Subject: Octocopter for canopy filming

Hello,

We equip natural-history film crews, and we need an octocopter cinema camera drone for rainforest work. The shots that matter look straight up into the canopy from a hover, with no part of the aircraft in the picture, or sweep round level without ever stopping. The horizon must stay level in banks of up to 25 degrees, and rotor vibration must not reach the picture.

The camera package weighs 3.4 kg. Its body is 98 mm wide, 98 mm deep and 126 mm high, with 1/4-20 sockets and a zoom lens. The focus motor rides on 15 mm rods at 60 mm centres, 85 mm below the lens axis. Crews carry everything in on foot, so the camera unit has to come off by hand.

We want eleven minutes of hover on 22.2 V packs, which our chargers take, at about 3 kW, which is what our camp generator can keep up with. Take-off mass must stay under 22 kg, all included. In flight the aircraft may be 1.75 m wide at most, and nothing may hang more than 100 mm below the lowest propeller, because vines catch on it.

Landing sites are rough. The propellers need 450 mm of clearance over grass, the aircraft must stand on a 10 degree slope, and a 3 g landing must break nothing. If one motor fails, the aircraft has to come down under control. The air is close to saturated at 35 °C, and crews can't always avoid light rain.

We expect to take 50 aircraft a year, and can pay about £15,000 for each, without camera and lens.

Could you send us a proposal?

Kind regards,
Equipment manager

---

**What the canopy shot asks for**

The upward view decides where the camera goes. Hung below, it would look up into the hub and propellers. So the gimbal stands on top, with its roll axis 446 mm above the battery feet. With the lens pointing up, its front is at about 604 mm, some 50 mm above the tallest aerial. The price is a high centre of mass and a view downward that shows the aircraft.

I start from an allowance of 16.5 kg. Adding up the pieces gives about 19 kg, and cables add 0.7 kg, so I size for the heavier figure. The main load cases are full thrust, 82 N for each pair of rotors, and the 3 g landing, which puts 3.4 × 9.81 × 3 = 100 N on the camera plate.

**Eight rotors on four arms**

A flat ring of eight 18-inch propellers with 20 mm between tips would be 1.6 to 1.7 m across. It would just fit, but needs eight arms and leaves no gap for a raised leg. Coaxial pairs lose some thrust but need four arms. The motors stand 926 mm apart across and 620 mm fore and aft, which leaves about 160 mm between front and rear propellers for the legs.

Four pairs give 328 N against 193 N of weight, a ratio of 1.7. With one motor dead, that corner and the opposite one can still give 41 N each and the other two 82 N: 246 N, or 1.27 times the weight.

Hover at 3 kW draws 3,000 / 22.2 = 135 A. Two 16 Ah packs hold 710 Wh, and 80% of that would last 11.4 minutes. But full thrust takes 1.1 N m at 7,000 rpm, or 806 W a motor, which makes 8 × 806 / (1.7 × √1.7) = 2,900 W at the shafts in hover. With about 15% lost on the way, that is 3.4 kW and 10 minutes. Smaller propellers would do worse, since induced power rises as diameter falls: 15-inch ones would need about a fifth more.

**A frame that the price allows**

Carbon plates and tubes would be stiffer for their weight. At this price I choose routed G10 laminate and drawn aluminium tube, which also need no moulds at 50 aircraft a year. The hub's top plate is 2 mm thick and the bottom one 3 mm, because the inner and outer blocks of each leg are screwed to the bottom one, and only the outer block to the top.

Each arm is a 30 × 15 × 1.5 mm box of 6063-T6. Its flat sides lie directly between the hub plates, where a round tube would need clamps. Full thrust acts 420 mm beyond the outer bolt: 34 N m on about 690 mm³ at the bolt hole, or 50 MPa. A bonded G10 insert keeps the bolts from crushing the box. Shoulder screws in reamed holes and wing nuts let a crew change a broken arm.

**Legs that get out of the vines**

Fixed legs long enough for the grass would hang about 510 mm below the battery feet, so the legs must fold. They swing 85 degrees, to 11 degrees above level.

In the landing, about 19 kg of the 19.7 kg bears on the two legs, since the rest is their own struts and skids. Each leg sees 19 × 9.81 × 3 / 2 = 280 N at 157 mm from its hinge, or 44 N m. An actuator acting directly on the 26 mm horn would have to hold at least 1.7 kN, and this one holds 1.2 kN. So it pushes a toggle instead. With the leg down, the knee stands 1.5 mm past centre and the crank lies on a steel post. The links act at 23.6 mm, so they carry 1.9 kN into two 3 mm side plates: 52 MPa on the 6 mm pin holes. The 300 N actuator only moves the leg, helped by a spring. I estimate 4.5 N m at the hinge against about 1.2 N m needed, still to be tested.

**Keeping 89 Hz out of the picture**

At hover the rotors turn at about 7,000 / √1.7 = 5,370 rpm, or 89 Hz. Forty silicone dampers of 1.6 N/mm carry the 7.6 kg gimbal, which puts its bounce near 15 Hz and passes about 3% of the rotor shake. At 3 g they sink 224 / 64 = 3.5 mm, inside the 5 mm that four padded tethers allow. The tethers also hold the gimbal if the dampers tear.

**One drive for three axes**

Geared drives would bring backlash into the picture. Pan, roll and tilt share one direct drive, rated 0.42 N m with 1.2 N m peak, so housings, shafts and caps come in threes, which serves the price.

- **Tilt and roll:** the camera slides in its mounts until it balances within 1 mm. On tilt that leaves 4.5 × 9.81 × 0.001 = 0.04 N m.
- **Pan:** in a 25 degree bank, rated torque holds a 7.6 kg mass that sits 13 mm off the axis. The pan tube is dowelled, so crews can't trim this.
- **Bearings:** the camera overhangs the roll drive. A 3 g landing makes about 34 N m there, and over bearings 34 mm apart that is 1.0 kN on the tail bearing and 1.2 kN on the main one, which is rated 2.9 kN.

Clamped 25 mm tubes join the drives, with dowels that set length and angle. The camera sits in a cage of 15 mm tubes.

**Power and wires that never wind up**

The gimbal carries its own two packs, so only a heading signal crosses the endless pan joint, through a small slip ring. Leads for tilt and camera run through the hollow shafts. In the hub, two copper rings feed eight 60 A speed controllers, which see 384 / 8 = 48 A at peak. Phase wires run inside the arms. The motor supply has no common fuse, since one that opened would drop the aircraft. A short at a speed controller could still start a fire, so each has its own 60 A fuse, soldered to the plus ring. The rings and the heavy leads have only the packs' own protection. Each fuse must open before that does, so that only one motor stops, and must bear the rotors' shake; both are to be tested.

**Making and buying**

Laminate plates are routed, with the holes for arms and leg pins reamed. Tubes are sawn, and drilled in jigs where they take a bolt or dowel. Blocks and clamps are milled, round parts turned, and thin sheet-metal parts cut by laser. The isolator ring, lamp lenses, lids, battery carrier and aerial mast are printed in nylon powder, which suits their shapes at this volume. Motors, propellers, controllers, actuators, bearings and dampers are bought. Circuit boards and the rotor motors' windings get a waterproof coat, with plugs, sockets and the barometer's port masked.

**Assembly and field service**

Legs go onto the bottom plate first, then power board, controllers and arms, and the top plate closes the hub. Isolator, batteries and gimbal follow, and propellers go on last, after the direction checks. To remove the gimbal, part one small plug, open the cam lever, pull the safety plunger and lift.

**Check against the brief**

- **Upward shot clear of the aircraft:** met, in still air and with the aircraft tipped by up to 25 degrees. With a tilt stop at 90 degrees the lens would leave the vertical as the aircraft tips away, so tilt runs to 115 degrees upward. There the camera still passes the pan drive by more than 10 mm at any roll. The whip aerial stays 72 degrees off the lens axis, and a 16 mm lens sees 54 degrees off it at most, on a full-frame sensor.
- **Endless level pan:** met, with no stop and a slip ring.
- **Level in 25 degree banks:** met in range, with 45 degrees of roll each way, or 30 with the lens up to 50 degrees down. Missed on one side with the lens steeper than that, where roll falls to 20 degrees, beyond 60 degrees down to 15, and beyond 70 to 5. Must these views stay level too? That would take a longer upright and raise the centre of mass. Pan torque in the bank is to be tested, once the mass's offset is worked out.
- **Vibration:** about 3% in bounce by calculation; rocking is to be worked out, then both tested.
- **Camera package and rods:** met, drawn for the 98 × 98 × 126 mm body and its 1/4-20 sockets, with 15 mm rods 60 mm apart, 85 mm below the lens axis.
- **Gimbal off by hand:** no tool needed; reaching the plug is to be tried.
- **Eleven minutes at 3 kW:** missed by calculation, 10 minutes at 3.4 kW. It needs a lighter aircraft or larger propellers.
- **22.2 V packs:** met for flight, but the gimbal's are 14.8 V. Do the crews' chargers take those? If not, it needs 22.2 V packs and a converter.
- **Under 22 kg:** about 19.7 kg estimated, to be weighed.
- **Width 1.75 m:** met, 1.56 m over the raised skids and 1.58 m as they swing through level.
- **100 mm below the propellers:** met, about 31 mm.
- **450 mm over grass:** met, about 540 mm.
- **10 degree slope:** the centre of mass is about 0.72 m up and the skids reach 242 mm each way, so it tips near 19 degrees. To be tested.
- **3 g landing:** to be tested for a level landing, where the hub's leg tabs and the roll drive's tail bearing have the least in hand. Missed if a leg's whole load comes down on one end of its skid, which would bend. The skid needs a stronger section for 280 × 0.242 = 68 N m, which tee, leg, hinge and the hub's leg tabs must bear too, at some cost in mass.
- **One motor out:** enough thrust by calculation, but six rotors at 193 / 6 = 32 N need 0.86 N m each, above the rated 0.7. How long the motors bear that must be worked out before it is flown.
- **Heat and damp:** not shown. Motor and controller temperatures at 35 °C have to be worked out, then tested in saturated air. **Light rain:** missed; motors, hub vents and gimbal bearings are not sealed. Boards and windings are coated, but the vents still need a hood and the bearings seals; cooling and gimbal drag then need testing.
- **£15,000:** not costed. G10 and aluminium, the shared drive and the lack of moulds serve it.

The model below doesn't have the stronger skids, the vent hoods, the bearing seals or the longer upright. I hold back its release for the skids, the rain protection and the hover time; the upright and the gimbal's packs wait for the buyer's answer.

design.py (build123d, millimetres) builds the pieces and their assembly, and ends with product, the parts list, where each made piece names the folder of its shop programs. Its other words: bodies: what moves as one, the first standing still; joins: how the copies of a body hold; joints: a tree, each at 0 in the pose drawn; flexible: thin and springy; stops: copies that meet at the end of a range; loops: pins that close a linkage; couples: gears, screws, belts and cables; springs: their two ends; cables: drawn only; order: each copy with the way it comes from, and how far; show: about six seconds of the product at work; yearly: how many are made in a year; spec: the ratings, loads, sizes and flows of such a product; drives: what moves each axis; tools: tool points with their payload; balances: it walks, flies, swims or balances. Part 1 of 5:

FILE: design.py
"""Coaxial octocopter with retracting legs and a three-axis cinema gimbal on top."""

import math
from collections import defaultdict, namedtuple

from build123d import *


UP, DOWN, RIGHT, LEFT, BACK, FRONT = (0, 0, 1), (0, 0, -1), (1, 0, 0), (-1, 0, 0), (0, 1, 0), (0, -1, 0)
ON = (Align.CENTER, Align.CENTER, Align.MIN)
SIDES = (1, -1)
PITCH = {2.5: 0.45, 3: 0.5, 4: 0.7, 5: 0.8, 6: 1, 6.35: 1.27, 8: 1, 17: 1}
CLEAR = {2.5: 2.9, 3: 3.4, 4: 4.5, 5: 5.5, 6.35: 6.8}
GLUE_GAP, SEAT_GAP = 0.05, 0.02  # on the diameter of a bonded socket, and of a bearing's seat for retaining compound
TUBE_GAP = 0.2  # on the diameter of a socket for drawn tube: room for its tolerance, the anodising and the epoxy
DOWEL_D, DOWEL_SLIP, DOWEL_REACH = 3, 3.05, 1.5  # ISO 2338; the hole that it slips into; how far it stands into a tube
SPLIT = 0.3  # each half of a tube clamp stops this far short of the tube's middle
LEAD, EDGE_BREAK = 0.5, 0.3  # lead-in chamfer; countersink on a hole that a hand meets
PRINT_GAP = 0.5  # on the width of a printed slot
LAMINATE = "G10 laminate"
TUBE_ALLOY = "aluminium 6061-T6"

# Hub
ARM_Z, ARM_H, ARM_W, ARM_WALL, ARM_CORNER = 108, 30, 15, 1.5, 1
PLATE_T, DECK_T, MOTOR_PLATE_T = 2, 3, 2.5  # the bottom plate takes the landing loads
DECK_Z, ROOF_Z = ARM_Z - ARM_H / 2, ARM_Z + ARM_H / 2  # inner faces of the two hub plates
BELLY_Z, TOP_Z = DECK_Z - DECK_T, ROOF_Z + PLATE_T
HUB_R, HUB_CORNER = 168, 5
TAB_ROOT, TAB_END = (150, 57), (190, 47)
NOTCH_ROOT, NOTCH_ANGLE = (31, 100), 64.5
SLOT_X, SLOT_PITCH, SLOTS, SLOT_SIZE = 99, 14, 6, (5, 66)
VENT_D, VENT_PITCH, VENT_ROWS, VENT_CENTRE = 3, 5, (8, 5), (29, -19)
HUB_SPACERS = [(185, 41), (63, 149), (16, 92), (60, 40)]
WIRE_HOLE_D, WIRE_HOLE_Y = 20, 42
ESC_SIZE, ESC_SIDE, ESC_DIAGONAL = (62, 30, 16), (120, 18), (112, 52)  # x, y and radius, angle
DECK_WINDOWS = [  # in each quarter of the bottom plate, either side of a spoke that carries the diagonal speed controller
    [(52, 76), (93, 128), (74, 139), (62, 113), (42, 100), (42, 84)], [(68, 77), (102, 121), (118, 103), (92, 90), (77, 70)]]
DECK_BAY, DECK_EYE, DECK_EYE_Y, DECK_CORNER = (40, 84), 36, 52, 5  # under the side speed controllers; between the arms' diagonals
SUPPLY_PLUG, SUPPLY_PLUG_Z, PHASE_PLUG, PHASE_PLUG_Z = (11, 15, 7), 5.5, (11, 7, 13), 8  # in the ends of a speed controller
FAN_W, FAN_T, FAN_AT = 25, 10, (30, -6)
PLUG_SIZE, PLUG_AT, PLUG_PINS = (12.5, 23, 26), (26, -85), (20.5, 8.5)  # one half; the heights of plus and minus
POWER_D, POWER_HOLE_R, POWER_LIFT = 100, 24, 10
BUS_OD, BUS_ID, BUS_T = 98, 76, 1.5  # copper rings, plus above the power board and minus below it
BUS_R = (BUS_OD + BUS_ID) / 4
POWER_INLET, ESC_PADS = (23, -36.5), (12, 42)  # where the heavy leads lie on the rings, and the controllers' leads on the minus ring: x and y, and angles
FUSE_SIZE, FUSES = (10, 6, 4.5), [(46.5, 14.4, 0), (32.4, 35.6, 52)]  # x, y and turn; the inner end cap lies on the plus ring, the outer one clear of it
POWER_SOCKET_R, LAMP_SOCKET, FAN_SOCKET = 32, 34, 68  # angles
BOARD_T, SOCKET_DEPTH, PLUG_GRIP = 1.6, 3, 0.04
MAIN_D, SUPPLY_D = 6.5, 3.5  # 8 AWG and 14 AWG silicone wire
PHASE_D, CAMERA_D = 4.5, 3  # sheathed leads: three 18 AWG cores, two 20 AWG cores
BUS_D, LEAD_D, SIGNAL_D = 2.5, 2, 1.6  # sheathed leads: six fine cores, two power cores, two or three fine cores
VIDEO_D, COAX_D = 2, 1.2  # 75 ohm video coax, and 50 ohm aerial coax
AVIONICS = {  # size, socket, x, y and turn on the top plate
    "Inertial unit": ((41, 30, 26), (10, 5), 0, 0, 90), "Flight controller": ((54, 36, 15), (28, 8), -40, 0, 90), "Power unit": ((40, 28, 11), (14, 5), 34, -42, 0)}

# Arms and rotors
MOTOR_X, MOTOR_Y = 463, 310
MOTOR_R, ARM_ANGLE = math.hypot(MOTOR_X, MOTOR_Y), math.degrees(math.atan2(MOTOR_Y, MOTOR_X))
ARM_START, ARM_LENGTH = 92, 429
ARM_BOLTS = {105: (5, 4), 137: (6, 5)}  # radius: the shoulder that fits plates and arm, and its thread
SHOULDER_L = TOP_Z - BELLY_Z
LAMP_PLUG_AT = (146, 23, 9)  # along, across and above the arm's middle
ARM_ROW_D, ARM_ROW_PITCH, ARM_ROW = 3, 29, 9  # the stock holes along an arm
ARM_PORT_R, ARM_PORT_D = 165, 18
ROOT_STUD = (161, 22)  # a screw and nut beside each arm
INSERT_SIZE, SLEEVE_D = (52, 26.8, 11.8), 4  # they keep the bolts at root and tip from crushing the arm
INSERT_NOSE = 5  # leads the arm in between the hub plates
INSERT_WINDOWS, INSERT_CORNER = {3: (10, 18), 29: (22, 21)}, 2.5  # middle: size; they leave a pillar round each bolt
TIP_BOLTS, TIP_TAIL = (-49, -77, -106), -119
TIP_SPACER, LAMP_BOLT = (-25, 26), (30.5, 18.5)
LAMP_R, LAMP_WALL, LAMP_BACK, LAMP_BOARD_X, LAMP_BOARD, LAMP_PAD_Z = 39, 2, 24.5, 27, (30, 29.4), -2
LEAN, WEDGE_D, WEDGE_SHEET, MOTOR_GRIP = 3, 46, 5, 10  # the motor screws clamp two wedges of undyed laminate and the plate between them
WEDGE_T = (MOTOR_GRIP - MOTOR_PLATE_T) / 2
WEDGE_RIM, WEDGE_BOSS_D, WEDGE_CORNER = 3.5, 10, 2  # inside its rim, a wedge keeps a boss round each screw
BELL_D, MOTOR_H, MOTOR_BOLT_R, MOTOR_EYE = 60.7, 39.5, 15, 12
MOTOR_BEARING_Z = (3, 24)
MOTOR_PLUG, MOTOR_PLUG_X = (18, 5.6, 15), -36
PROP_R, PROP_HUB_D, PROP_HUB_H, PROP_BOLT_R, COVER_D, COVER_T = 228.5, 22, 7, 6, 20, 2.5
BLADE = [  # radius, leading edge ahead of the spar, chord, blade angle, thickness
    (7, 8, 16, 0, 5.6), (20, 9.5, 20, 5, 5.2), (34, 12, 28, 17, 4.6), (50, 15, 40, 21, 4), (70, 16.5, 46, 19, 3.6),
    (100, 16, 43, 14, 3.1), (135, 14, 37, 10.5, 2.6), (170, 11, 30, 8.5, 2.1), (198, 8, 23.5, 7, 1.7), (216, 5.5, 19, 6.5, 1.4),
    (225, 3, 14, 6.3, 1.1), (PROP_R, 0, 7, 6.2, 0.8)]
ARMS = {  # direction of the arm, then where its upper and lower propellers point
    "rear right": (ARM_ANGLE, 118, -2), "rear left": (180 - ARM_ANGLE, 62, -18),
    "front left": (180 + ARM_ANGLE, 156, 48), "front right": (-ARM_ANGLE, 34, -7)}

# Battery cage
FOOT_H = 3
PACK_SIZE, PACK_X = (88, 210, 54), 48
PACK_Z = FOOT_H + PLATE_T
CAGE_POST_D, CAGE_X, CAGE_Y = 6, 96, 80
CAGE_POSTS = [(x, s * CAGE_Y) for x in (-CAGE_X, 0, CAGE_X) for s in SIDES]
CAGE_POST_L = BELLY_Z - PACK_Z
TAG_AT, TAG_SLOPE, TAG_SIZE = (73, -111, 48), 30, (13, 0.5, 24)
LEAD_PLUG, LEAD_PLUG_AT = (7, 4, 4), 26
TRAY_SIZE, STRAP_Y, STRAP_W, STRAP_T = (184, 196), 45, 20, 1.5
TRAY_WINDOW, TRAY_RIB = (74, 70), 8

# Legs, drawn for the right side in x and z
HINGE, LEG_UP, LEG_SWING, LEG_LENGTH = (205, 53), 11, 85, 571
TUBE_D, THIN_D, TUBE_WALL, SKID_WALL, ROD_WALL = 25, 15, 1, 1.5, 2.5
CHEEK_GAP, CHEEK_T = 30, 3
KNUCKLE_W, KNUCKLE_R, KNUCKLE_HUB_R, KNUCKLE_L, LEG_START, KNUCKLE_BOLT = 27.8, 15, 9, 62, 22, 53
HORN_L, HORN_R, HORN_T, HORN_ROOT, HORN_HEEL = 26, 6.5, 14, 5.5, 28
LOCK_PIVOT, CRANK_L, CRANK_T, LINK_L, LINK_T, LINK_R = (222, 98), 32, 8, 23, 3, 6  # the down-lock's toggle
ANCHOR, STOP_UP, STOP_DOWN, STOP_R, OVER_SWING = (68, 75), 34, 23, 3, 0.3  # the leg swings this much further as the toggle passes centre
PIN_D, CLIP_PLAY, CLEVIS_W, SIDE_PLAY = 6, 0.3, 14, 0.2
INNER_BLOCK, INNER_SCREW, INNER_BOLT_X = (36, 56, 79), (51, 85), 41  # from x, to x, underside
OUTER_BLOCK, OUTER_SCREW, ROOF_BOLT_X, DECK_BOLT_X, BLOCK_BOLT_Y = (173, 204, 107), (198, 100), 185, 177.5, 10.5
OUTER_HOLLOW = (20, 18)  # diameter and depth, from the block's inner face
MAST_X, MAST_BLOCK, MAST_Z, MAST_SCREWS, MAST_BOLT_X = 250, (24, 20), 108, [(243, 93), (257, 93)], 7.5
SPRING_ANCHOR, COLLAR_AT, COLLAR_D, COLLAR_W, SPRING_Y = (206, 84), 164, 31, 6, -21.5
TEE_D, TEE_START, TEE_SOCKET, TEE_BOLT, TEE_NECK_D, TEE_NOSE, TEE_SLIT = 28, 535, 22, 546, 22, (5, 9.5), (2, 19)  # the nose's radius, and its length past the skid
LEG_TUBE_L = TEE_START + TEE_SOCKET - LEG_START
SKID_L, FERRULE_D, FERRULE_GRIP = 500, 29, 20  # with the legs down, the ferrules stand 4 below the tee
GPS_PIVOT_H, GPS_FOLD, GPS_REACH, PUCK_D, GPS_TIE = 14, 32, 90, 62, 42  # raised, the puck stays 21 under the pan link
GPS_PLUG, GPS_PLUG_AT = (14, 12, 10), (-198, -21, 115)
AERIAL_H, AERIAL_RAKE, AERIAL_SPREAD, AERIAL_SIZE, AERIAL_SCREW = 76, 20, 48, (9, 2.5, 50), (9.5, -5)  # the tips stay 19 under the pan link

# Isolator
ISO_POST_R, ISO_POST_L = 69, 40
RING_Z = TOP_Z + ISO_POST_L
RING_R, RING_TOP_R, RING_H, RING_DROP = 108, 100, 8.5, 2
SKIRT_WINDOW_W, LINTEL_R, SILL_R = 11, 100.7, 103.8  # each window's upper and lower edge ends in a land of 1 or more
DAMPERS, DAMPER_R, DAMPER_D, DAMPER_NECK, DAMPER_H = 40, 91, 13, 6, 10
DAMPER_PLATE_Z = RING_Z + RING_H + DAMPER_H
TETHER_R, TETHER_L, TETHER_EYE, BUMPER_D, BUMPER_T = 74, 25, 11, 16, 5  # four padded posts through the ring: 5 of travel down, 1.5 up
DISC_R, DISC_T, DISC_LIFT, DISC_BOLT_R, DISC_EYE = 97.5, 3, 2, 80, 10.2
DISC_Z = DAMPER_PLATE_Z + PLATE_T + DISC_LIFT
WINDOW = [(22, 0), (66, -48), (80, 0), (66, 48)]
SPIGOT_Z, SPIGOT_D, SPIGOT_T, SPIGOT_BOLT_R = DISC_Z + DISC_T, 42, 5.5, 17
STEM_D, STEM_L, CATCH_Z, CATCH_GROOVE = 22, 28, 7, (15.6, 4.4)  # the safety catch's height in the pan base; its groove's diameter and width
JAW_W, JAW_H, JAW_FIXED, JAW_LOOSE, JAW_BOLT_X, JAW_TURN = 50, 14, 24, 16, 19.5, 90
JAW_Z = SPIGOT_Z + SPIGOT_T
RING_PLUG_Z = 176  # the slip ring's leads part under the damper plate, and their plug passes the spigot's bore

# Gimbal drive, along z from its output face
HOUSING_D, HOUSING_Z, CAP_Z, CAP_TOP, HOUSING_BOLT_R = 62, 6, 40, 46, 28
FLANGE_D, FLANGE_T, FLANGE_BOLT_R, PILOT_D, PILOT_H = 46, 5, 19, 18, 3.5
MAIN_BEARING, TAIL_BEARING, IDLE_BEARING = (30, 42, 7), (17, 26, 5), (6, 19, 6)
STATOR_D, STATOR_BORE, STACK, STATOR_Z, COIL_H, ROTOR_BORE = 50, 35, 14, 19.5, 4, 26
LEAD_HOLE_R, LEAD_HOLE_D, HUB_HOLE_D, RIB_HOLE_D = 18.5, 8, 8, 12
SHAFT_BORE, NUT_H, MAGNET_Z, MAGNET_SIZE = 12.5, 4, 51, (21, 15, 5)
SHAFT_END = MAGNET_Z + MAGNET_SIZE[2]
ENCODER_D, ENCODER_EYE, ENCODER_BOLT_R, ENCODER_LIFT, ENCODER_SOCKET_X = 38, 22, 16.5, 9, 15
SENSOR_R, SENSOR_ANGLE = 13.5, -50  # beside the magnet's rim, where the field is 50 mT along the rim and 144 mT across it
LID_D, LID_WALL, LID_TOP, LID_EYE, LID_KEY = 42, 1.4, 2, 12.5, 3
STOP_T, FINGER_W, BUFFER_R, BUFFER_D = 2, 8, 39, 8  # two fingers under the shaft's flange meet a rubber buffer on the drive plate
ROLL_RANGE, TILT_DOWN, TILT_UP = 45, 90, 115  # upward, the lens can stay vertical while the aircraft tips 25 degrees
# The gimbal controller's limit table: with the lens down by no more than the first angle, it keeps roll between the other two,
# and the cage and focus motor then pass the pan drive by 2.5 or more. Level or looking up, roll has its whole range.
ROLL_BY_TILT = {0: (-ROLL_RANGE, ROLL_RANGE), 50: (-30, 30), 60: (-ROLL_RANGE, 20), 70: (-ROLL_RANGE, 15), TILT_DOWN: (-ROLL_RANGE, 5)}
DRIVE_PLATE_T, DRIVE_PLATE_R, DRIVE_TAIL, DRIVE_CLAMPS, DRIVE_TUBE_START = 3, 33, 86, (48, 78), 42
DRIVE_MID = (HOUSING_Z + CAP_TOP) / 2
CLAMP_W, CLAMP_H, CLAMP_T, CLAMP_BOLT = 42, (CAP_TOP - HOUSING_Z) / 2, 8, 16.5

# Gimbal frame, in its own coordinates: the lens looks along -y
PAN_ANGLE, PAN_Z, PAN_BASE_W = -32, 234, 54
PAN_BASE_H = PAN_Z - JAW_Z - JAW_H
PAN_TUBE_END = 246
AXIS_Z, TILT_Y, TILT_X, ROLL_Y = 446, -56, 125, 165  # the tilt drive is as long as the other two
SIDE_X, UPRIGHT_Y, PAN_TUBE_Z = TILT_X + DRIVE_MID, ROLL_Y + DRIVE_MID, PAN_Z + DRIVE_MID
ELBOW_SPAN, ELBOW_RISE, UPRIGHT_FOOT = 18, (28, 56), 14
PAN_TUBE_L, UPRIGHT_L = PAN_TUBE_END - DRIVE_TUBE_START, AXIS_Z - DRIVE_TUBE_START - PAN_TUBE_Z - UPRIGHT_FOOT
SIDE_END = 208
RIB_Y, RIB_T, RIB_GAP, RIB_H, RIB_END_H, STRAP_BOLT, STRAP_EAR = 103, 6, 17, 36, 25, 21, 6
SPACER_D, RIB_SPACER_BORE, ROLL_SPACER_L = FLANGE_D, 32, ROLL_Y - STOP_T - RIB_Y - 2 * RIB_T - RIB_GAP
RIB_END, REAR_RIB_Y, SIDE_TIES = SIDE_X - 1.2, RIB_Y + RIB_T + RIB_GAP, (160, 190)
HEAD_OD, HEAD_NOSE, HEAD_END, HEAD_SOCKET, HEAD_FLAT = 28, 14, 48, 22, 10
DRIVE_SIDE_L, IDLE_SIDE_L = SIDE_END - TILT_Y - DRIVE_TUBE_START, SIDE_END - TILT_Y - HEAD_END + HEAD_SOCKET
EQUIPMENT_WINDOWS = {(63, 0): (18, 32), (103, 15): (20, 52), (68, -36): (34, 14)}  # middle: size
CELL_SIZE, CELL_X, CELL_Y = (26, 106, 38), 57, 51
POST_X, POST_PITCH, POST_Z, POST_L, BAR_Z = 110, 26, 320, 225, (349, 531)
CORNER_SIZE, BAR_SOCKET, POST_CAP_T = (26, 46, 20), 12, 11
BAR_L = 2 * (POST_X - CORNER_SIZE[0] + BAR_SOCKET)
HUB_T, HUB_W, HUB_H, HUB_CAP_H, HUB_BOLT_Y = TILT_X - STOP_T - POST_X, 58, 38, 16, 25
IDLE_SLEEVE_L = SIDE_X - HEAD_FLAT - POST_X - HUB_T
CAMERA_AT, CAMERA_SIZE, CAMERA_FLOOR, CAMERA_BROW = (14, TILT_Y - 1, 468), (98, 98, 126), -72, 40
CAMERA_SCREWS, BROW_SCREW = (36, 62), 29  # 1/4-20, behind the camera's front face
SCREW_PROUD, SOCKET_DEEP = 4.5, 5.5  # tripod screw and socket, ISO 1222
SLIDE, SQUARE_NUT = 8, (7, 7, 3.2)  # the camera slides this far each way to balance the tilt axis
SLED_SIZE, SLED_Y, SLED_BOLT_X = (60, 116, 8), 42, 20
RISER_H, RISER_W, ROD_PITCH, ROD_DROP, ROD_L, RISER_FRONT = 28, 88, 60, 85, 120, -32
RISER_POCKET, SPINE_POCKET_W, SPINE_POCKETS = (40, 13), 9, {3: 53, 49: 13}  # in the riser's underside: between the rods, and as middle: length along its spine
BRACKET_W, BRACKET_H, BRACKET_Y, TOP_CLAMP_X = 34, 12, (-28, 36), 8
SADDLE_BOLTS = (-6, 6)
GEAR_MODULE, RING_TEETH, PINION_TEETH, GEAR_Y, GEAR_W, GEAR_ANGLE = 0.8, 106, 43, -119, 8, -15
GEAR_CENTRES = GEAR_MODULE * (RING_TEETH + PINION_TEETH) / 2


def polar(radius, angle, origin=(0, 0)):
    return origin[0] + radius * math.cos(math.radians(angle)), origin[1] + radius * math.sin(math.radians(angle))


def circle_of(radius, count=4, start=0):
    return [polar(radius, start + k * 360 / count) for k in range(count)]


def four(x, y):
    return [(sx * x, sy * y) for sx in SIDES for sy in SIDES]


def turned(point, angle, origin=(0, 0)):
    return polar(point[1], angle + 90, polar(point[0], angle, origin))


def heading_to(a, b):
    return math.degrees(math.atan2(b[1] - a[1], b[0] - a[0]))


def knee(a, from_a, b, from_b):
    """The point at those distances from a and b, to the right of the way from a to b."""
    span = math.dist(a, b)
    return polar(from_a, heading_to(a, b) - math.degrees(math.acos((from_a ** 2 + span ** 2 - from_b ** 2) / (2 * from_a * span))), a)


def belt(a, radius_a, b, radius_b):
    """Where a line touches two circles, on the left of the way from a to b."""
    normal = heading_to(a, b) + math.degrees(math.acos((radius_a - radius_b) / math.dist(a, b)))
    return [polar(radius_a, normal, a), polar(radius_b, normal, b)]


def at(origin, z=UP, x=None):
    return Location(Plane(origin, x_dir=x, z_dir=z))


# Holes are listed once, for the model and for the machines. Depth is that of the full diameter.
Bore = namedtuple("Bore", "at along d depth thread kind lead", defaults=(0, "through", 0))


def through(start, along, d, depth, lead=0):
    return Bore(start, along, d, depth, lead=lead)


def flat(start, along, d, depth, lead=0):
    return Bore(start, along, d, depth, kind="flat", lead=lead)


def blind(start, along, d, depth, lead=0):
    return Bore(start, along, d, depth, kind="point", lead=lead)


def tapped(start, along, m, length, open_end=False):
    return Bore(start, along, m, length if open_end else length + 3 * PITCH[m], length, "through" if open_end else "point")


def core_of(hole):
    return round(hole.d - PITCH[hole.d], 1) if hole.thread else hole.d


def drill(holes):
    alike = defaultdict(list)
    for hole in holes:
        alike[hole._replace(at=None, along=None)].append(at(hole.at, hole.along))
    for hole, places in alike.items():
        r = core_of(hole) / 2
        with Locations(places):
            Cylinder(r, hole.depth, align=ON, mode=Mode.SUBTRACT)
            if hole.thread:
                Cylinder(hole.d / 2, hole.thread, align=ON, mode=Mode.SUBTRACT)
            if hole.lead:
                Cone(r + hole.lead, r, hole.lead, align=ON, mode=Mode.SUBTRACT)
            if hole.kind == "point":
                with Locations((0, 0, hole.depth)):
                    Cone(r, 0, r / math.tan(math.radians(59)), align=ON, mode=Mode.SUBTRACT)


def plate_holes(places, d, thickness):
    return [through((x, y, thickness), DOWN, d, thickness) for x, y in places]


def outline(points, radius=0):
    with BuildSketch() as sketch:
        Polygon(*points, align=None)
        if radius:
            fillet(sketch.vertices(), radius)
    face = sketch.sketch.face()
    return face if face.normal_at().Z > 0 else -face


def mirrored(half):
    """The whole outline from the points on one side of the x axis."""
    return [*half, *((x, -y) for x, y in reversed(half) if y)]


def spin(profile, mode=Mode.ADD):
    """Revolves (radius, z) points about z."""
    revolve(Plane.XZ * outline(profile), Axis.Z, mode=mode)


def make_sleeve(outside, bore, length):
    with BuildPart() as sleeve:
        Cylinder(outside / 2, length, align=ON)
        Cylinder(bore / 2, length, align=ON, mode=Mode.SUBTRACT)
    return sleeve.part


def make_cable_tie(d, cable_d):
    """Round a tube along z, and a cable on the tube's +x side."""
    cable = ((d + cable_d) / 2, 0)
    with BuildPart() as tie:
        with BuildSketch():
            for grow, mode in ((0.8, Mode.ADD), (0, Mode.SUBTRACT)):
                Circle(d / 2 + grow, mode=mode)
                with Locations(cable):
                    Circle(cable_d / 2 + grow, mode=mode)
                add(outline(mirrored(belt((0, 0), d / 2 + grow, cable, cable_d / 2 + grow))), mode=mode)
        extrude(amount=1.5, both=True)
        with Locations((0, -d / 2 - 2, 0)):  # head
            Box(4, 3.6, 4.5)
    return tie.part


def make_cable_bush(hole_d, length):
    return make_sleeve(hole_d - GLUE_GAP, hole_d - 1.2, length)


def make_tube(d, length, holes=(), wall=TUBE_WALL):
    with BuildPart() as tube:
        Cylinder(d / 2, length, align=ON)
        Cylinder(d / 2 - wall, length, align=ON, mode=Mode.SUBTRACT)
        drill(holes)
    return tube.part


# ---------------------------------------------------------------- hub and battery cage

def along_notch(point):
    return turned(point, NOTCH_ANGLE, NOTCH_ROOT)


HUB_SPACER_PLACES = [p for x, y in HUB_SPACERS for p in four(x, y)]
ROOF_BOLTS, DECK_BOLTS, INNER_BOLTS = (four(x, BLOCK_BOLT_Y) for x in (ROOF_BOLT_X, DECK_BOLT_X, INNER_BOLT_X))
ROOT_STUDS = four(*turned(ROOT_STUD, ARM_ANGLE))
POWER_BOLTS, ISO_POSTS = circle_of(POWER_HOLE_R), circle_of(ISO_POST_R)
VENTS = [p for i in range(VENT_ROWS[0]) for k in range(VENT_ROWS[1]) for p in four(*along_notch((
    VENT_CENTRE[0] + (i - (VENT_ROWS[0] - 1) / 2) * VENT_PITCH, VENT_CENTRE[1] + (k - (VENT_ROWS[1] - 1) / 2) * VENT_PITCH)))]
ROOF_WAYS, DECK_WAYS = [(0, s * WIRE_HOLE_Y) for s in SIDES], [(s * ANCHOR[0], 0) for s in SIDES]


def arm_fits(thickness):
    return [hole for r, (d, _) in ARM_BOLTS.items() for hole in plate_holes(four(*polar(r, ARM_ANGLE)), d, thickness)]


TOP_PLATE_FITS, BOTTOM_PLATE_FITS = arm_fits(PLATE_T), arm_fits(DECK_T)
TOP_PLATE_HOLES = (TOP_PLATE_FITS + plate_holes(HUB_SPACER_PLACES + ROOF_BOLTS, CLEAR[3], PLATE_T) + plate_holes(ISO_POSTS, CLEAR[4], PLATE_T)
                   + plate_holes(VENTS, VENT_D, PLATE_T))
BOTTOM_PLATE_HOLES = BOTTOM_PLATE_FITS + plate_holes(HUB_SPACER_PLACES + DECK_BOLTS + INNER_BOLTS + CAGE_POSTS + POWER_BOLTS + ROOT_STUDS, CLEAR[3], DECK_T)


def hub_outline():
    tabs = outline(mirrored([(-TAB_END[0], TAB_END[1]), (-TAB_ROOT[0], TAB_ROOT[1]), TAB_ROOT, TAB_END]))
    mouth = along_notch((80, 0))
    notch = outline([(-NOTCH_ROOT[0], NOTCH_ROOT[1]), NOTCH_ROOT, mouth, (-mouth[0], mouth[1])])
    with BuildSketch() as hub:
        Circle(HUB_R)
        add(tabs)
        with PolarLocations(0, 2):
            add(notch, mode=Mode.SUBTRACT)
        fillet(hub.vertices(), HUB_CORNER)
    return hub.sketch


def make_top_plate():
    with BuildPart() as plate:
        extrude(hub_outline(), PLATE_T)
        with BuildSketch():
            with Locations([(s * (SLOT_X + k * SLOT_PITCH), 0) for s in SIDES for k in range(SLOTS)]):
                SlotOverall(SLOT_SIZE[1], SLOT_SIZE[0], rotation=90)
            with Locations(ROOF_WAYS):
                Circle(WIRE_HOLE_D / 2)
        extrude(amount=PLATE_T, mode=Mode.SUBTRACT)
        drill(TOP_PLATE_HOLES)
    return plate.part


def make_bottom_plate():
    windows = [outline([(sx * x, sy * y) for x, y in points], DECK_CORNER) for points in DECK_WINDOWS for sx, sy in four(1, 1)]
    with BuildPart() as plate:
        extrude(hub_outline(), DECK_T)
        with BuildSketch():  # ways for the leg drives' leads
            with Locations(DECK_WAYS):
                Circle(WIRE_HOLE_D / 2)
        extrude(amount=DECK_T, mode=Mode.SUBTRACT)
        with BuildSketch():  # lightening windows
            add(windows)
            with Locations([(s * ESC_SIDE[0], 0) for s in SIDES]):
                RectangleRounded(*DECK_BAY, 2 * DECK_CORNER)
            with Locations([(0, s * DECK_EYE_Y) for s in SIDES]):
                Circle(DECK_EYE / 2)
        extrude(amount=DECK_T, mode=Mode.SUBTRACT)
        drill(BOTTOM_PLATE_HOLES)
    return plate.part


def make_power_board():
    with BuildPart() as board:
        Cylinder(POWER_D / 2, BOARD_T, align=ON)
        drill(plate_holes(POWER_BOLTS, 3.2, BOARD_T))
    return board.part


def make_bus_ring():
    return make_sleeve(BUS_OD, BUS_ID, BUS_T)


def make_controller_fuse():
    length, width, height = FUSE_SIZE
    with BuildPart() as fuse:
        with Locations((0, 0, 0.3)):
            Box(length, width - 0.6, height - 0.6, align=ON)
        with Locations([(s * (length / 2 - 1), 0, 0) for s in SIDES]):  # end caps
            Box(2, width, height, align=ON)
    return fuse.part


TRAY_HOLES = plate_holes(CAGE_POSTS, CLEAR[3], PLATE_T)


def make_battery_tray():
    with BuildPart() as tray:
        with BuildSketch() as sketch:
            Rectangle(*TRAY_SIZE)
            with Locations([(0, s * CAGE_Y) for s in SIDES]):
                Rectangle(2 * CAGE_X + 12, 16)
            fillet(sketch.vertices(), 3)
            with GridLocations(2 * PACK_X, TRAY_WINDOW[1] + TRAY_RIB, 2, 2):
                RectangleRounded(*TRAY_WINDOW, 8, mode=Mode.SUBTRACT)
        extrude(amount=PLATE_T)
        drill(TRAY_HOLES)
    return tray.part


CAGE_POST_HOLES = [tapped((0, 0, 0), UP, 3, 8), tapped((0, 0, CAGE_POST_L), DOWN, 3, 8)]
CAGE_POST_PROFILE = [(0, 0), (CAGE_POST_D / 2, 0), (CAGE_POST_D / 2, CAGE_POST_L), (0, CAGE_POST_L)]


def make_battery_post():
    with BuildPart() as post:
        spin(CAGE_POST_PROFILE)
        drill(CAGE_POST_HOLES)
    return post.part


def make_flight_pack():
    with BuildPart() as pack:
        with BuildSketch(Plane.XZ):
            with Locations((0, PACK_SIZE[2] / 2)):
                RectangleRounded(PACK_SIZE[0] - 12, PACK_SIZE[2] - 6, 13)
        extrude(amount=PACK_SIZE[1] / 2, both=True)
    return pack.part


def make_pack_sleeve():
    cells = make_flight_pack()
    with BuildPart() as sleeve:
        Box(*PACK_SIZE, align=ON)
        fillet(sleeve.edges(), 2.5)
        add(cells, mode=Mode.SUBTRACT)
    return sleeve.part


def make_strap(width, height):
    """A hook-and-loop strap drawn round a bundle of that size, which stands on z = 0."""
    with BuildPart() as strap:
        with BuildSketch(Plane.XZ):
            with Locations((0, height / 2)):
                RectangleRounded(width + 2 * STRAP_T, height + 2 * STRAP_T, STRAP_T)
                Rectangle(width, height, mode=Mode.SUBTRACT)
        extrude(amount=STRAP_W / 2, both=True)
    return strap.part


def make_module(size, socket, sides=False):
    """A cased bought unit on z = 0, with a raised lid and a plain socket in each end, or in each side too."""
    with BuildPart() as module:
        Box(size[0], size[1], size[2] - 0.6, align=ON)
        fillet(module.edges().filter_by(Axis.Z), 2)
        Box(size[0] - 5, size[1] - 5, size[2], align=ON)
        with Locations([(s * size[0] / 2, 0, size[2] / 2) for s in SIDES]):
            Box(2 * SOCKET_DEPTH, *socket, mode=Mode.SUBTRACT)
        if sides:
            with Locations([(0, s * size[1] / 2, size[2] / 2) for s in SIDES]):
                Box(socket[0], 2 * SOCKET_DEPTH, socket[1], mode=Mode.SUBTRACT)
    return module.part


def make_speed_controller():
    length, width, height = ESC_SIZE
    with BuildPart() as esc:
        Box(length - 12, width, height - 5, align=ON)
        with Locations((-6, 0, 0)):
            with GridLocations(1, 3.6, 1, 8):  # heat sink
                Box(length - 26, 1.4, height, align=ON)
        with Locations([(0, y, 5.5) for y in (-9, 9)]):  # capacitors
            Cylinder(5, length - 8, rotation=(0, 90, 0))
        for end, plug, z in ((-1, SUPPLY_PLUG, SUPPLY_PLUG_Z), (1, PHASE_PLUG, PHASE_PLUG_Z)):  # keyed sockets
            with Locations((end * (length / 2 - 3.5), 0, 0)):
                Box(7, width - 11, height, align=ON)
            with Locations((end * (length / 2 + plug[0] / 2 - SOCKET_DEPTH), 0, z)):
                add(make_small_plug([size - PLUG_GRIP * (k > 0) for k, size in enumerate(plug)]), mode=Mode.SUBTRACT)
    return esc.part


def make_fan():
    with BuildPart() as fan:
        with BuildSketch():
            RectangleRounded(FAN_W, FAN_W, 2)
            Circle(FAN_W / 2 - 1, mode=Mode.SUBTRACT)
            Circle(5.5)
            with PolarLocations(8.5, 7):
                Rectangle(7, 2, rotation=25)
            with GridLocations(20, 20, 2, 2):
                Circle(1.4, mode=Mode.SUBTRACT)
        extrude(amount=FAN_T / 2, both=True)
    return fan.part


def make_plug_half():
    with BuildPart() as plug:
        Box(*PLUG_SIZE, align=(Align.CENTER, Align.MIN, Align.MIN))
        chamfer(plug.edges().filter_by(Axis.Y).group_by(Axis.Z)[-1], 3)  # key
    return plug.part


def make_lead_tag():
    """A flag label, folded round a lead that runs along x."""
    with BuildPart() as tag:
        Box(*TAG_SIZE, align=(Align.CENTER, Align.CENTER, Align.MAX))
        Cylinder(1.2, TAG_SIZE[0], rotation=(0, 90, 0))
        Cylinder(0.82, TAG_SIZE[0], rotation=(0, 90, 0), mode=Mode.SUBTRACT)
    return tag.part


def make_small_plug(size):
    """A plug or a mated pair about its middle, with its leads along x."""
    with BuildPart() as plug:
        Box(*size)
        chamfer(plug.edges().filter_by(Axis.X).group_by(Axis.Z)[-1], 1.2)  # key
    return plug.part


# ---------------------------------------------------------------- arms and rotors

ARM_FITS = [through((r - ARM_START, 0, ARM_H / 2), DOWN, d, ARM_H) for r, (d, _) in ARM_BOLTS.items()]
ARM_HOLES = [
    *ARM_FITS, *(through((MOTOR_R + x - ARM_START, 0, ARM_H / 2), DOWN, SLEEVE_D + 0.1, ARM_H, 0.3) for x in TIP_BOLTS),
    *(through((MOTOR_R + TIP_BOLTS[-1] - (k + 1) * ARM_ROW_PITCH - ARM_START, 0, s * ARM_H / 2), (0, 0, -s), ARM_ROW_D, ARM_WALL, EDGE_BREAK)
      for s in SIDES for k in range(ARM_ROW)),
    through((ARM_PORT_R - ARM_START, ARM_W / 2, 0), FRONT, ARM_PORT_D, ARM_W)]
INSERT_HOLES = [through((r - ARM_START, INSERT_SIZE[1] / 2, 0), FRONT, d + 0.3, INSERT_SIZE[1]) for r, (d, _) in ARM_BOLTS.items()]


def make_arm():
    with BuildPart() as arm:
        with BuildSketch(Plane.YZ):
            RectangleRounded(ARM_W, ARM_H, ARM_CORNER)
            Rectangle(ARM_W - 2 * ARM_WALL, ARM_H - 2 * ARM_WALL, mode=Mode.SUBTRACT)
        extrude(amount=ARM_LENGTH)
        drill(ARM_HOLES)
    return arm.part


def make_port_bush(hole_d, wall):
    edge, seat = hole_d / 2, (hole_d - GLUE_GAP) / 2
    with BuildPart() as bush:
        spin([(edge - 1, -wall), (seat, -wall), (seat, 0), (edge + 1, 0), (edge + 1, 0.8), (edge - 0.4, 0.8), (edge - 1, 0.2)])
    return bush.part


def make_arm_insert():
    """Lies on its side, with its shoulder on x = 0."""
    length, half, shoulder, relief = INSERT_SIZE[0], INSERT_SIZE[1] / 2, ARM_H / 2 - 0.2, 2.2
    with BuildPart() as insert:
        with BuildSketch():
            add(outline(mirrored([(-INSERT_NOSE, shoulder - 2), (-1, shoulder), (0, shoulder), (0, half), (length - 1, half), (length, half - 1)])))
            with Locations([(relief, s * half) for s in SIDES]):
                Circle(relief, mode=Mode.SUBTRACT)
            for x, size in INSERT_WINDOWS.items():
                with Locations((x, 0)):
                    RectangleRounded(*size, INSERT_CORNER, mode=Mode.SUBTRACT)
        extrude(amount=INSERT_SIZE[2] / 2, both=True)
        drill(INSERT_HOLES)
    return insert.part


TIP_SPACERS = [(TIP_SPACER[0], s * TIP_SPACER[1]) for s in SIDES]
LAMP_BOLTS = [(LAMP_BOLT[0], s * LAMP_BOLT[1]) for s in SIDES]
TIP_THROUGH_BOLTS = [(x, 0) for x in TIP_BOLTS] + LAMP_BOLTS
MOTOR_BOLTS = circle_of(MOTOR_BOLT_R, start=45)
MOTOR_PLATE_HOLES = plate_holes(TIP_THROUGH_BOLTS + TIP_SPACERS, 3.2, MOTOR_PLATE_T) + plate_holes(MOTOR_BOLTS, CLEAR[4], MOTOR_PLATE_T)
WEDGE_HOLES = plate_holes(MOTOR_BOLTS, CLEAR[4], WEDGE_SHEET)


def make_motor_plate():
    shape = outline(mirrored([(LAMP_R + 1, 0), (34, 23), (8, 32), (-25, 32), (-52, 14), (-80, 8.5), (TIP_TAIL, ARM_W / 2)]), 6)
    with BuildPart() as plate:
        extrude(shape, MOTOR_PLATE_T)
        Cylinder(MOTOR_EYE / 2, MOTOR_PLATE_T, align=ON, mode=Mode.SUBTRACT)
        drill(MOTOR_PLATE_HOLES)
    return plate.part


def make_wedge_blank():
    with BuildPart() as blank:
        Cylinder(WEDGE_D / 2, WEDGE_SHEET, align=ON)
        with BuildSketch() as window:
            Circle(WEDGE_D / 2 - WEDGE_RIM)
            with Locations(MOTOR_BOLTS):
                Circle(WEDGE_BOSS_D / 2, mode=Mode.SUBTRACT)
            fillet(window.vertices().filter_by(lambda v: abs(v.Y) > WEDGE_CORNER), WEDGE_CORNER)
        extrude(amount=WEDGE_SHEET, mode=Mode.SUBTRACT)
        drill(WEDGE_HOLES)
    return blank.part


def make_motor_wedge():
    """Along the motor's axis. Its square face, on z = 0, takes the motor or the screws' heads; its slanted face lies on the plate."""
    plate = Pos(0, 0, MOTOR_GRIP / 2) * Rot(0, LEAN, 0) * Pos(0, 0, -MOTOR_PLATE_T / 2)
    with BuildPart() as wedge:
        add(make_wedge_blank())
        split(bisect_by=Plane(plate), keep=Keep.BOTTOM)
    return wedge.part


def make_lamp_lens():
    with BuildPart() as lens:
        with BuildSketch():
            Circle(LAMP_R)
            with Locations((LAMP_BACK, 0)):
                Rectangle(LAMP_R, 2 * LAMP_BOLT[1] + 8, align=(Align.MIN, Align.CENTER), mode=Mode.INTERSECT)
            with BuildSketch(mode=Mode.SUBTRACT):
                Circle(LAMP_R - LAMP_WALL)
                Rectangle(2 * LAMP_R, LAMP_BOARD[0] - 2.4, mode=Mode.INTERSECT)
            with Locations((LAMP_BOARD_X + BOARD_T / 2, 0)):  # grooves for the board
                Rectangle(BOARD_T + PRINT_GAP, LAMP_BOARD[0] + PRINT_GAP, mode=Mode.SUBTRACT)
            with Locations(LAMP_BOLTS):
                Circle(CLEAR[3] / 2, mode=Mode.SUBTRACT)
        extrude(amount=ARM_H)
    return lens.part


def make_lamp_board():
    with BuildPart() as board:
        Box(*LAMP_BOARD, BOARD_T, align=ON)
    return board.part


MOTOR_THREADS = [Bore((x, y, 0), UP, 4, 7, 7) for x, y in MOTOR_BOLTS]  # four M4 on a 30 mm circle
PROP_BOLTS = circle_of(PROP_BOLT_R, 2, 90)
BELL_THREADS = [Bore((x, y, MOTOR_H), DOWN, 3, 5.5, 5.5) for x, y in PROP_BOLTS]  # two M3, 12 mm apart


def make_motor_base():
    rim = BELL_D / 2
    with BuildPart() as base:
        spin([(7.5, 0), (24, 0), (rim, 7), (rim, 9.5), (rim - 1.5, 9.5), (rim - 1.5, 7.6), (23, 2), (19, 2), (19, 7.5), (9.5, 7.5),
              (9.5, 29), (7.5, 29), (7.5, 24), (6, 24), (6, 8), (7.5, 8)])
        with BuildSketch(Plane.XY.offset(1.5)):  # cooling windows
            with PolarLocations(29, 6, start_angle=30):
                RectangleRounded(12, 19, 3)
        extrude(amount=6.5, mode=Mode.SUBTRACT)
        drill(MOTOR_THREADS)
    return base.part


def make_motor_stator():
    with BuildPart() as stator:
        with Locations((0, 0, 12)):
            Cylinder(13, 15, align=ON)
            Cylinder(9.5, 15, align=ON, mode=Mode.SUBTRACT)
            with PolarLocations(18.5, 12):  # teeth
                Box(12, 4, 15, align=ON)
            with PolarLocations(24.6, 12):
                Box(1.4, 10.5, 15, align=ON)
        with BuildSketch(Plane.YZ.offset(16), mode=Mode.PRIVATE) as coil:
            with Locations((0, 18.8)):
                SlotOverall(22, 8.2, rotation=90)
        with PolarLocations(0, 12):
            add(extrude(coil.sketch, 7.8, mode=Mode.PRIVATE))
    return stator.part


def make_motor_bell():
    rim = BELL_D / 2
    with BuildPart() as bell:
        spin([(0, 1), (4.5, 1), (4.5, 2.8), (3, 2.8), (3, 30), (9, 31), (9, 33), (22, 33.5), (rim - 1.5, 29), (rim - 1.5, 10), (rim, 10), (rim, 29.5),
              (25, 36), (11, 37.5), (11, MOTOR_H), (2, MOTOR_H), (2, MOTOR_H + 5), (0, MOTOR_H + 5)])
        with BuildSketch(Plane.XY.offset(30)):  # fan windows
            with PolarLocations(22.5, 6):
                RectangleRounded(11, 14, 4)
        extrude(amount=8, mode=Mode.SUBTRACT)
        drill(BELL_THREADS)
    return bell.part


def make_motor_magnets():
    with BuildPart() as magnets:
        with BuildSketch(Plane.XY.offset(11.5)):
            Circle(BELL_D / 2 - 1.5)
            Circle(26.3, mode=Mode.SUBTRACT)
            with PolarLocations(26.5, 14):
                Rectangle(3, 2, mode=Mode.SUBTRACT)
        extrude(amount=16)
    return magnets.part


def blade_section(radius, ahead, chord, angle, thickness, hand):
    """A cambered aerofoil across x; hand 1 turns anticlockwise seen from above."""
    stations = [(1, 0.12), (0.7, 0.62), (0.35, 1), (0.1, 0.72), (0, 0)]
    camber = 0.04 * chord * min(angle / 15, 1) if radius < 60 else 0.04 * chord
    skin = [(s, t) for s, t in stations] + [(s, -t) for s, t in reversed(stations[:-1])]
    flat_points = [(ahead - s * chord, t * thickness / 2 + camber * (4 * s * (1 - s) - 0.6)) for s, t in skin]
    points = [Vector(radius, hand * y, PROP_HUB_H / 2 + z) for y, z in (turned(p, angle) for p in flat_points)]
    return Wire([Edge.make_spline(points, parameters=list(range(len(points)))), Edge.make_line(points[-1], points[0])])

def make_propeller(hand):
    blade = Solid.make_loft([blade_section(*row, hand) for row in BLADE])
    with BuildPart() as propeller:
        Cylinder(PROP_HUB_D / 2, PROP_HUB_H, align=ON)
        with PolarLocations(0, 2):
            add(blade)
        drill(plate_holes(PROP_BOLTS, 3.1, PROP_HUB_H) + plate_holes([(0, 0)], 4, PROP_HUB_H))
    return propeller.part


def make_propeller_cover():
    with BuildPart() as cover:
        Cylinder(COVER_D / 2, COVER_T, align=ON)
        drill(plate_holes(PROP_BOLTS, CLEAR[3], COVER_T))
    return cover.part


# ---------------------------------------------------------------- legs and masts

# The actuator pushes the knee of a crank and two links. With the leg down, the knee stands 1.5 past centre and the crank lies against
# the upper stop post, so the landing load runs from the horn through links and crank into the plates, and none of it into the actuator.
# That post is of steel, since the actuator stalls against it.
STOP_POSTS = [turned((STOP_UP, KNUCKLE_R + STOP_R), LEG_UP, HINGE), turned((STOP_DOWN, -KNUCKLE_R - STOP_R), LEG_UP - LEG_SWING - OVER_SWING, HINGE)]
CRANK_DOWN = heading_to(LOCK_PIVOT, STOP_POSTS[0]) - math.degrees(math.asin((LINK_R + STOP_R) / math.dist(LOCK_PIVOT, STOP_POSTS[0])))
KNEE_DOWN = polar(CRANK_L, CRANK_DOWN, LOCK_PIVOT)
HORN_DOWN = knee(HINGE, HORN_L, KNEE_DOWN, LINK_L)
HORN_ANGLE = heading_to(HINGE, HORN_DOWN) + LEG_SWING - LEG_UP
HORN_TIP, HORN_UP = polar(HORN_L, HORN_ANGLE), polar(HORN_L, HORN_ANGLE + LEG_UP, HINGE)
KNEE_UP = knee(LOCK_PIVOT, CRANK_L, HORN_UP, LINK_L)
CRANK_SWING = CRANK_DOWN - heading_to(LOCK_PIVOT, KNEE_UP)
LINK_SWING = (heading_to(KNEE_DOWN, HORN_DOWN) - heading_to(KNEE_UP, HORN_UP) - CRANK_SWING) % -360
ACTUATOR_L = math.dist(ANCHOR, KNEE_UP)
STROKE = math.floor(100 * (math.dist(ANCHOR, KNEE_DOWN) - ACTUATOR_L)) / 100
PIVOTS = [HINGE, ANCHOR, LOCK_PIVOT]
CHEEK_SCREWS = [INNER_SCREW, OUTER_SCREW, *MAST_SCREWS, *STOP_POSTS]
CHEEK_PINS = plate_holes(PIVOTS, PIN_D, CHEEK_T)
CHEEK_HOLES = plate_holes([*CHEEK_SCREWS, SPRING_ANCHOR], CLEAR[3], CHEEK_T) + CHEEK_PINS


def make_retract_plate():
    right, clear = MAST_X + MAST_BLOCK[0] / 2, TAB_END[0] + 1
    shape = outline([(INNER_BLOCK[0], BELLY_Z), (INNER_BLOCK[0], 78), (60, 65), (150, 65), (176, 48), (189, 21), (221, 21), (232, 60), (right, 76),
                     (right, MAST_Z + 2), (clear, MAST_Z + 2), (clear, BELLY_Z)])
    with BuildPart() as plate:
        with BuildSketch() as sketch:
            add(shape)
            fillet(sketch.vertices().filter_by(lambda v: (v.X, v.Y) != (clear, BELLY_Z)), 4)
            with Locations((clear, BELLY_Z)):  # relief for the hub plate's edge
                Circle(2, mode=Mode.SUBTRACT)
            with Locations((LOCK_PIVOT[0] - 13.5, LOCK_PIVOT[1])):  # the window ends short of the lock's pivot
                RectangleRounded(10, 14, 3, mode=Mode.SUBTRACT)
            with Locations((108, 78), (152, 78)):
                SlotOverall(36, 12, mode=Mode.SUBTRACT)
        extrude(amount=CHEEK_T)
        drill(CHEEK_HOLES)
    return plate.part


def cheek_threads(places):
    """Blocks between the retract plates lie with their profile in x and y, and are CHEEK_GAP high."""
    return [tapped((x, y, z), way, 3, 7) for x, y in places for z, way in ((CHEEK_GAP, DOWN), (0, UP))]


BLOCK_BOLT_ZS = [CHEEK_GAP / 2 + s * BLOCK_BOLT_Y for s in SIDES]
INNER_BLOCK_HOLES = cheek_threads([INNER_SCREW]) + [tapped((INNER_BOLT_X, BELLY_Z, z), FRONT, 3, 7) for z in BLOCK_BOLT_ZS]
OUTER_BLOCK_HOLES = cheek_threads([OUTER_SCREW]) + [blind((OUTER_BLOCK[0], ARM_Z, CHEEK_GAP / 2), RIGHT, *OUTER_HOLLOW)] + [
    tapped((x, y, z), way, 3, 7) for z in BLOCK_BOLT_ZS for x, y, way in ((ROOF_BOLT_X, ROOF_Z, FRONT), (DECK_BOLT_X, DECK_Z, BACK))]
MAST_BLOCK_HOLES = cheek_threads(MAST_SCREWS) + [tapped((MAST_X + s * MAST_BOLT_X, MAST_Z, CHEEK_GAP / 2), FRONT, 3, 6) for s in SIDES]


def make_block(points, holes):
    with BuildPart() as block:
        extrude(outline(points, 1.5), CHEEK_GAP)
        drill(holes)
    return block.part


def make_inner_block():
    x0, x1, bottom = INNER_BLOCK
    return make_block([(x0, bottom), (x1, bottom), (x1, BELLY_Z), (x0, BELLY_Z)], INNER_BLOCK_HOLES)


def make_outer_block():
    x0, x1, shoulder = OUTER_BLOCK
    return make_block([(x0, DECK_Z), (x1 - 5, DECK_Z), (x1, DECK_Z + 4), (x1, shoulder), (TAB_END[0], ROOF_Z), (x0, ROOF_Z)], OUTER_BLOCK_HOLES)


def make_mast_block():
    x0, x1, bottom = MAST_X - MAST_BLOCK[0] / 2, MAST_X + MAST_BLOCK[0] / 2, MAST_Z - MAST_BLOCK[1]
    return make_block([(x0, bottom), (x1, bottom), (x1, MAST_Z), (x0, MAST_Z)], MAST_BLOCK_HOLES)


KNUCKLE_FITS = [through((0, 0, KNUCKLE_W / 2), DOWN, 8, KNUCKLE_W, LEAD), through((*HORN_TIP, HORN_T / 2), DOWN, PIN_D, HORN_T)]
KNUCKLE_HOLES = KNUCKLE_FITS + [
    flat((KNUCKLE_L, 0, 0), LEFT, TUBE_D + TUBE_GAP, KNUCKLE_L - LEG_START, LEAD), through((KNUCKLE_BOLT, KNUCKLE_R, 0), FRONT, CLEAR[3], 2 * KNUCKLE_R)]


def make_knuckle():
    heel = (HORN_HEEL, KNUCKLE_R)
    horn = outline([(0, 0), *belt((0, 0), HORN_ROOT, HORN_TIP, HORN_R), *belt(HORN_TIP, HORN_R, heel, 0), (HORN_HEEL, 0)])
    with BuildPart() as knuckle:
        with BuildSketch() as body:
            Circle(KNUCKLE_HUB_R)
            add(outline(mirrored([*belt((0, 0), KNUCKLE_HUB_R, (LEG_START, KNUCKLE_R), 0), (KNUCKLE_L, KNUCKLE_R)])))
        extrude(amount=KNUCKLE_W / 2, both=True)
        with BuildSketch() as web:
            add(body.sketch)
            add(horn)
            with Locations(HORN_TIP):
                Circle(HORN_R)
            fillet([web.vertices().sort_by_distance((*foot, 0))[0] for foot in ((0, KNUCKLE_HUB_R), heel)], 5.5)
        extrude(amount=HORN_T / 2, both=True)
        drill(KNUCKLE_HOLES)
    return knuckle.part


CRANK_W = CHEEK_GAP - 2 * SIDE_PLAY
CRANK_FITS = [through((0, 0, CRANK_W / 2), DOWN, PIN_D, CRANK_W), through((CRANK_L, 0, CRANK_T / 2), DOWN, PIN_D, CRANK_T)]
LINK_FITS = plate_holes([(0, 0), (LINK_L, 0)], PIN_D, LINK_T)


def make_lock_crank():
    with BuildPart() as crank:
        with BuildSketch():
            with Locations((CRANK_L / 2, 0)):
                SlotCenterToCenter(CRANK_L, 2 * LINK_R)
        extrude(amount=CRANK_T / 2, both=True)
        Cylinder(LINK_R, CRANK_W)
        drill(CRANK_FITS)
    return crank.part


def make_lock_link(holes=LINK_FITS):
    with BuildPart() as link:
        with BuildSketch():
            with Locations((LINK_L / 2, 0)):
                SlotCenterToCenter(LINK_L, 2 * LINK_R)
        extrude(amount=LINK_T)
        drill(holes)
    return link.part


CLIP_GROOVE, CLIP_GROOVE_D, PIN_END, PIN_GROUND_D = 0.75, 5, 1.2, PIN_D - 0.03
LINK_Z = (CLEVIS_W + SIDE_PLAY) / 2
HINGE_PIN_GRIP, ROD_PIN_GRIP = CHEEK_GAP + 2 * CHEEK_T, 2 * (LINK_Z + LINK_T)


def pin_grooves(grip):
    return grip / 2 + CLIP_PLAY, -grip / 2 - CLIP_PLAY - CLIP_GROOVE


def pin_profile(grip):
    end, r = grip / 2 + CLIP_PLAY + CLIP_GROOVE + PIN_END, PIN_GROUND_D / 2
    return [(0, end), (r - LEAD, end), (r, end - LEAD), (r, LEAD - end), (r - LEAD, -end), (0, -end)]


def groove(d, width, z):
    with Locations((0, 0, z)):
        add(make_sleeve(d + 10, d, width), mode=Mode.SUBTRACT)


def make_pin(grip):
    with BuildPart() as pin:
        spin(pin_profile(grip))
        for z in pin_grooves(grip):
            groove(CLIP_GROOVE_D, CLIP_GROOVE, z)  # for DIN 6799 5
    return pin.part


def make_hinge_pin():
    return make_pin(HINGE_PIN_GRIP)


def make_rod_pin():
    return make_pin(ROD_PIN_GRIP)


def make_actuator_body():
    with BuildPart() as body:
        with BuildSketch(Plane.YZ.offset(8)):
            RectangleRounded(20, 20, 4)
        extrude(amount=50)
        with BuildSketch(Plane.YZ.offset(58)):
            RectangleRounded(14, 14, 3)
        extrude(amount=ACTUATOR_L - 84)
        with BuildSketch():
            Circle(6.5)
            Rectangle(9, 13, align=(Align.MIN, Align.CENTER))
            Circle(PIN_D / 2 + 0.02, mode=Mode.SUBTRACT)
        extrude(amount=4.9, both=True)
        drill([flat((28, 0, 0), RIGHT, 11.1, 8 + STROKE), flat((28, 0, 0), RIGHT, 9.1, ACTUATOR_L)])
    return body.part


def make_actuator_rod():
    with BuildPart() as rod:
        with Locations(at((28, 0, 0), RIGHT)):
            Cylinder(5.5, 8, align=ON)  # lead nut
            Cylinder(4.5, ACTUATOR_L - 52, align=ON)
        with BuildSketch():
            with Locations((ACTUATOR_L, 0)):
                Circle(6)
                Rectangle(25, 8, align=(Align.MAX, Align.CENTER))
                Circle(PIN_D / 2 + 0.02, mode=Mode.SUBTRACT)
        extrude(amount=CLEVIS_W / 2, both=True)
        with Locations((ACTUATOR_L, 0, 0)):
            Box(24, 14, CRANK_T + 2 * SIDE_PLAY, mode=Mode.SUBTRACT)
    return rod.part


LEG_TUBE_HOLES = [through((0, TUBE_D / 2, KNUCKLE_BOLT - LEG_START), FRONT, CLEAR[3], TUBE_D),
                  through((TUBE_D / 2, 0, TEE_BOLT - LEG_START), LEFT, CLEAR[3], TUBE_D)]
SKID_Z = LEG_LENGTH - TEE_START
TEE_L, TUBE_SEAT_R = SKID_Z + TEE_NOSE[1], (TUBE_D + TUBE_GAP) / 2
TEE_PROFILE = [(TEE_D / 2, 0), (TEE_D / 2, TEE_SOCKET + 2), (TEE_NECK_D / 2, TEE_SOCKET + 5), (TEE_NECK_D / 2, SKID_Z + 3.5), (TEE_NOSE[0], TEE_L), (0, TEE_L),
               (0, TEE_SOCKET), (TUBE_SEAT_R, TEE_SOCKET), (TUBE_SEAT_R, LEAD), (TUBE_SEAT_R + LEAD, 0)]
TEE_HOLES = [through((TEE_NECK_D / 2, 0, SKID_Z), LEFT, THIN_D + TUBE_GAP, TEE_NECK_D, LEAD), through((TEE_D / 2, 0, TEE_BOLT - TEE_START), LEFT, CLEAR[3], TEE_D),
             through((0, TEE_NECK_D / 2, SKID_Z), FRONT, CLEAR[3], TEE_NECK_D)]
SKID_HOLES = [through((0, THIN_D / 2, SKID_L / 2), FRONT, CLEAR[3], THIN_D)]
COLLAR_HOLES = [tapped((COLLAR_D / 2, 0, COLLAR_W / 2), LEFT, 3, 5, True)]
COLLAR_PROFILE = [(COLLAR_D / 2, 0), (COLLAR_D / 2, COLLAR_W), (TUBE_SEAT_R + LEAD, COLLAR_W), (TUBE_SEAT_R, COLLAR_W - LEAD), (TUBE_SEAT_R, 0)]


def make_turned(profile, holes=()):
    with BuildPart() as part:
        spin(profile)
        drill(holes)
    return part.part


def make_leg_tube():
    return make_tube(TUBE_D, LEG_TUBE_L, LEG_TUBE_HOLES)


def make_skid():
    return make_tube(THIN_D, SKID_L, SKID_HOLES, SKID_WALL)


def make_skid_tee():
    with BuildPart() as tee:
        spin(TEE_PROFILE)
        with BuildSketch(Plane.ZX):  # the slit lets the socket's bolt close it on the leg
            SlotOverall(2 * TEE_SLIT[1], TEE_SLIT[0])
        extrude(amount=TEE_D, mode=Mode.SUBTRACT)
        drill(TEE_HOLES)
    return tee.part


def make_spring_collar():
    return make_turned(COLLAR_PROFILE, COLLAR_HOLES)


def make_ferrule():
    grip = 0.97 * THIN_D / 2  # stretched onto the skid
    with BuildPart() as ferrule:
        spin([(grip, -FERRULE_GRIP), (10.5, -FERRULE_GRIP), (FERRULE_D / 2, -13), (FERRULE_D / 2, -3), (11.5, 2), (11.5, 6), (9, 6), (9, 5), (0, 5), (0, 0), (grip, 0)])
        fillet(ferrule.edges().filter_by(GeomType.CIRCLE).filter_by(lambda e: e.radius > 13), 5)
    return ferrule.part


SPRING_HOOK = polar(COLLAR_AT, LEG_UP, HINGE)
SPRING_L, SPRING_WIRE = math.dist(SPRING_ANCHOR, SPRING_HOOK), 0.8


def make_leg_spring():
    """An extension spring with one long hook, along z between the middles of its eyes."""
    with BuildPart() as spring:
        with Locations((0, 0, SPRING_L - 64)):
            Cylinder(3, 56, align=ON)
            Cylinder(3 - SPRING_WIRE, 56, align=ON, mode=Mode.SUBTRACT)
            Box(5, 1, 1, align=ON)
        with Locations((0, 0, SPRING_L - 9)):
            Box(5, 1, 1, align=ON)
            Cylinder(SPRING_WIRE / 2, 7, align=ON)
        with Locations((0, 0, 2.1)):
            Cylinder(SPRING_WIRE / 2, SPRING_L - 65.6, align=ON)
        with Locations([at((0, 0, z), BACK) for z in (0, SPRING_L)]):
            Torus(1.95, 0.45)
    return spring.part


MAST_BOLTS = [(s * MAST_BOLT_X, 0) for s in SIDES]
MAST_FOOT_T = 3


def make_gps_foot():
    with BuildPart() as foot:
        Box(MAST_BLOCK[0], 20, MAST_FOOT_T, align=ON)
        with BuildSketch(Plane.YZ):
            with Locations((0, GPS_PIVOT_H)):
                Circle(9)
                Rectangle(18, GPS_PIVOT_H, align=(Align.CENTER, Align.MAX))
        extrude(amount=4.5, both=True)
        with Locations((0, 0, GPS_PIVOT_H - 5)):
            Box(5.2, 20, 20, align=ON, mode=Mode.SUBTRACT)
        with BuildSketch(Plane.YZ):  # pivot and the two stop pins
            with Locations((0, GPS_PIVOT_H)):
                Circle(1.5)
            with Locations(turned((6, -3.5), GPS_FOLD, (0, GPS_PIVOT_H)), turned((6, 3.5), 90, (0, GPS_PIVOT_H))):
                Circle(1)
        extrude(amount=4.5, both=True)
        drill(plate_holes(MAST_BOLTS, CLEAR[3], MAST_FOOT_T))
    return foot.part
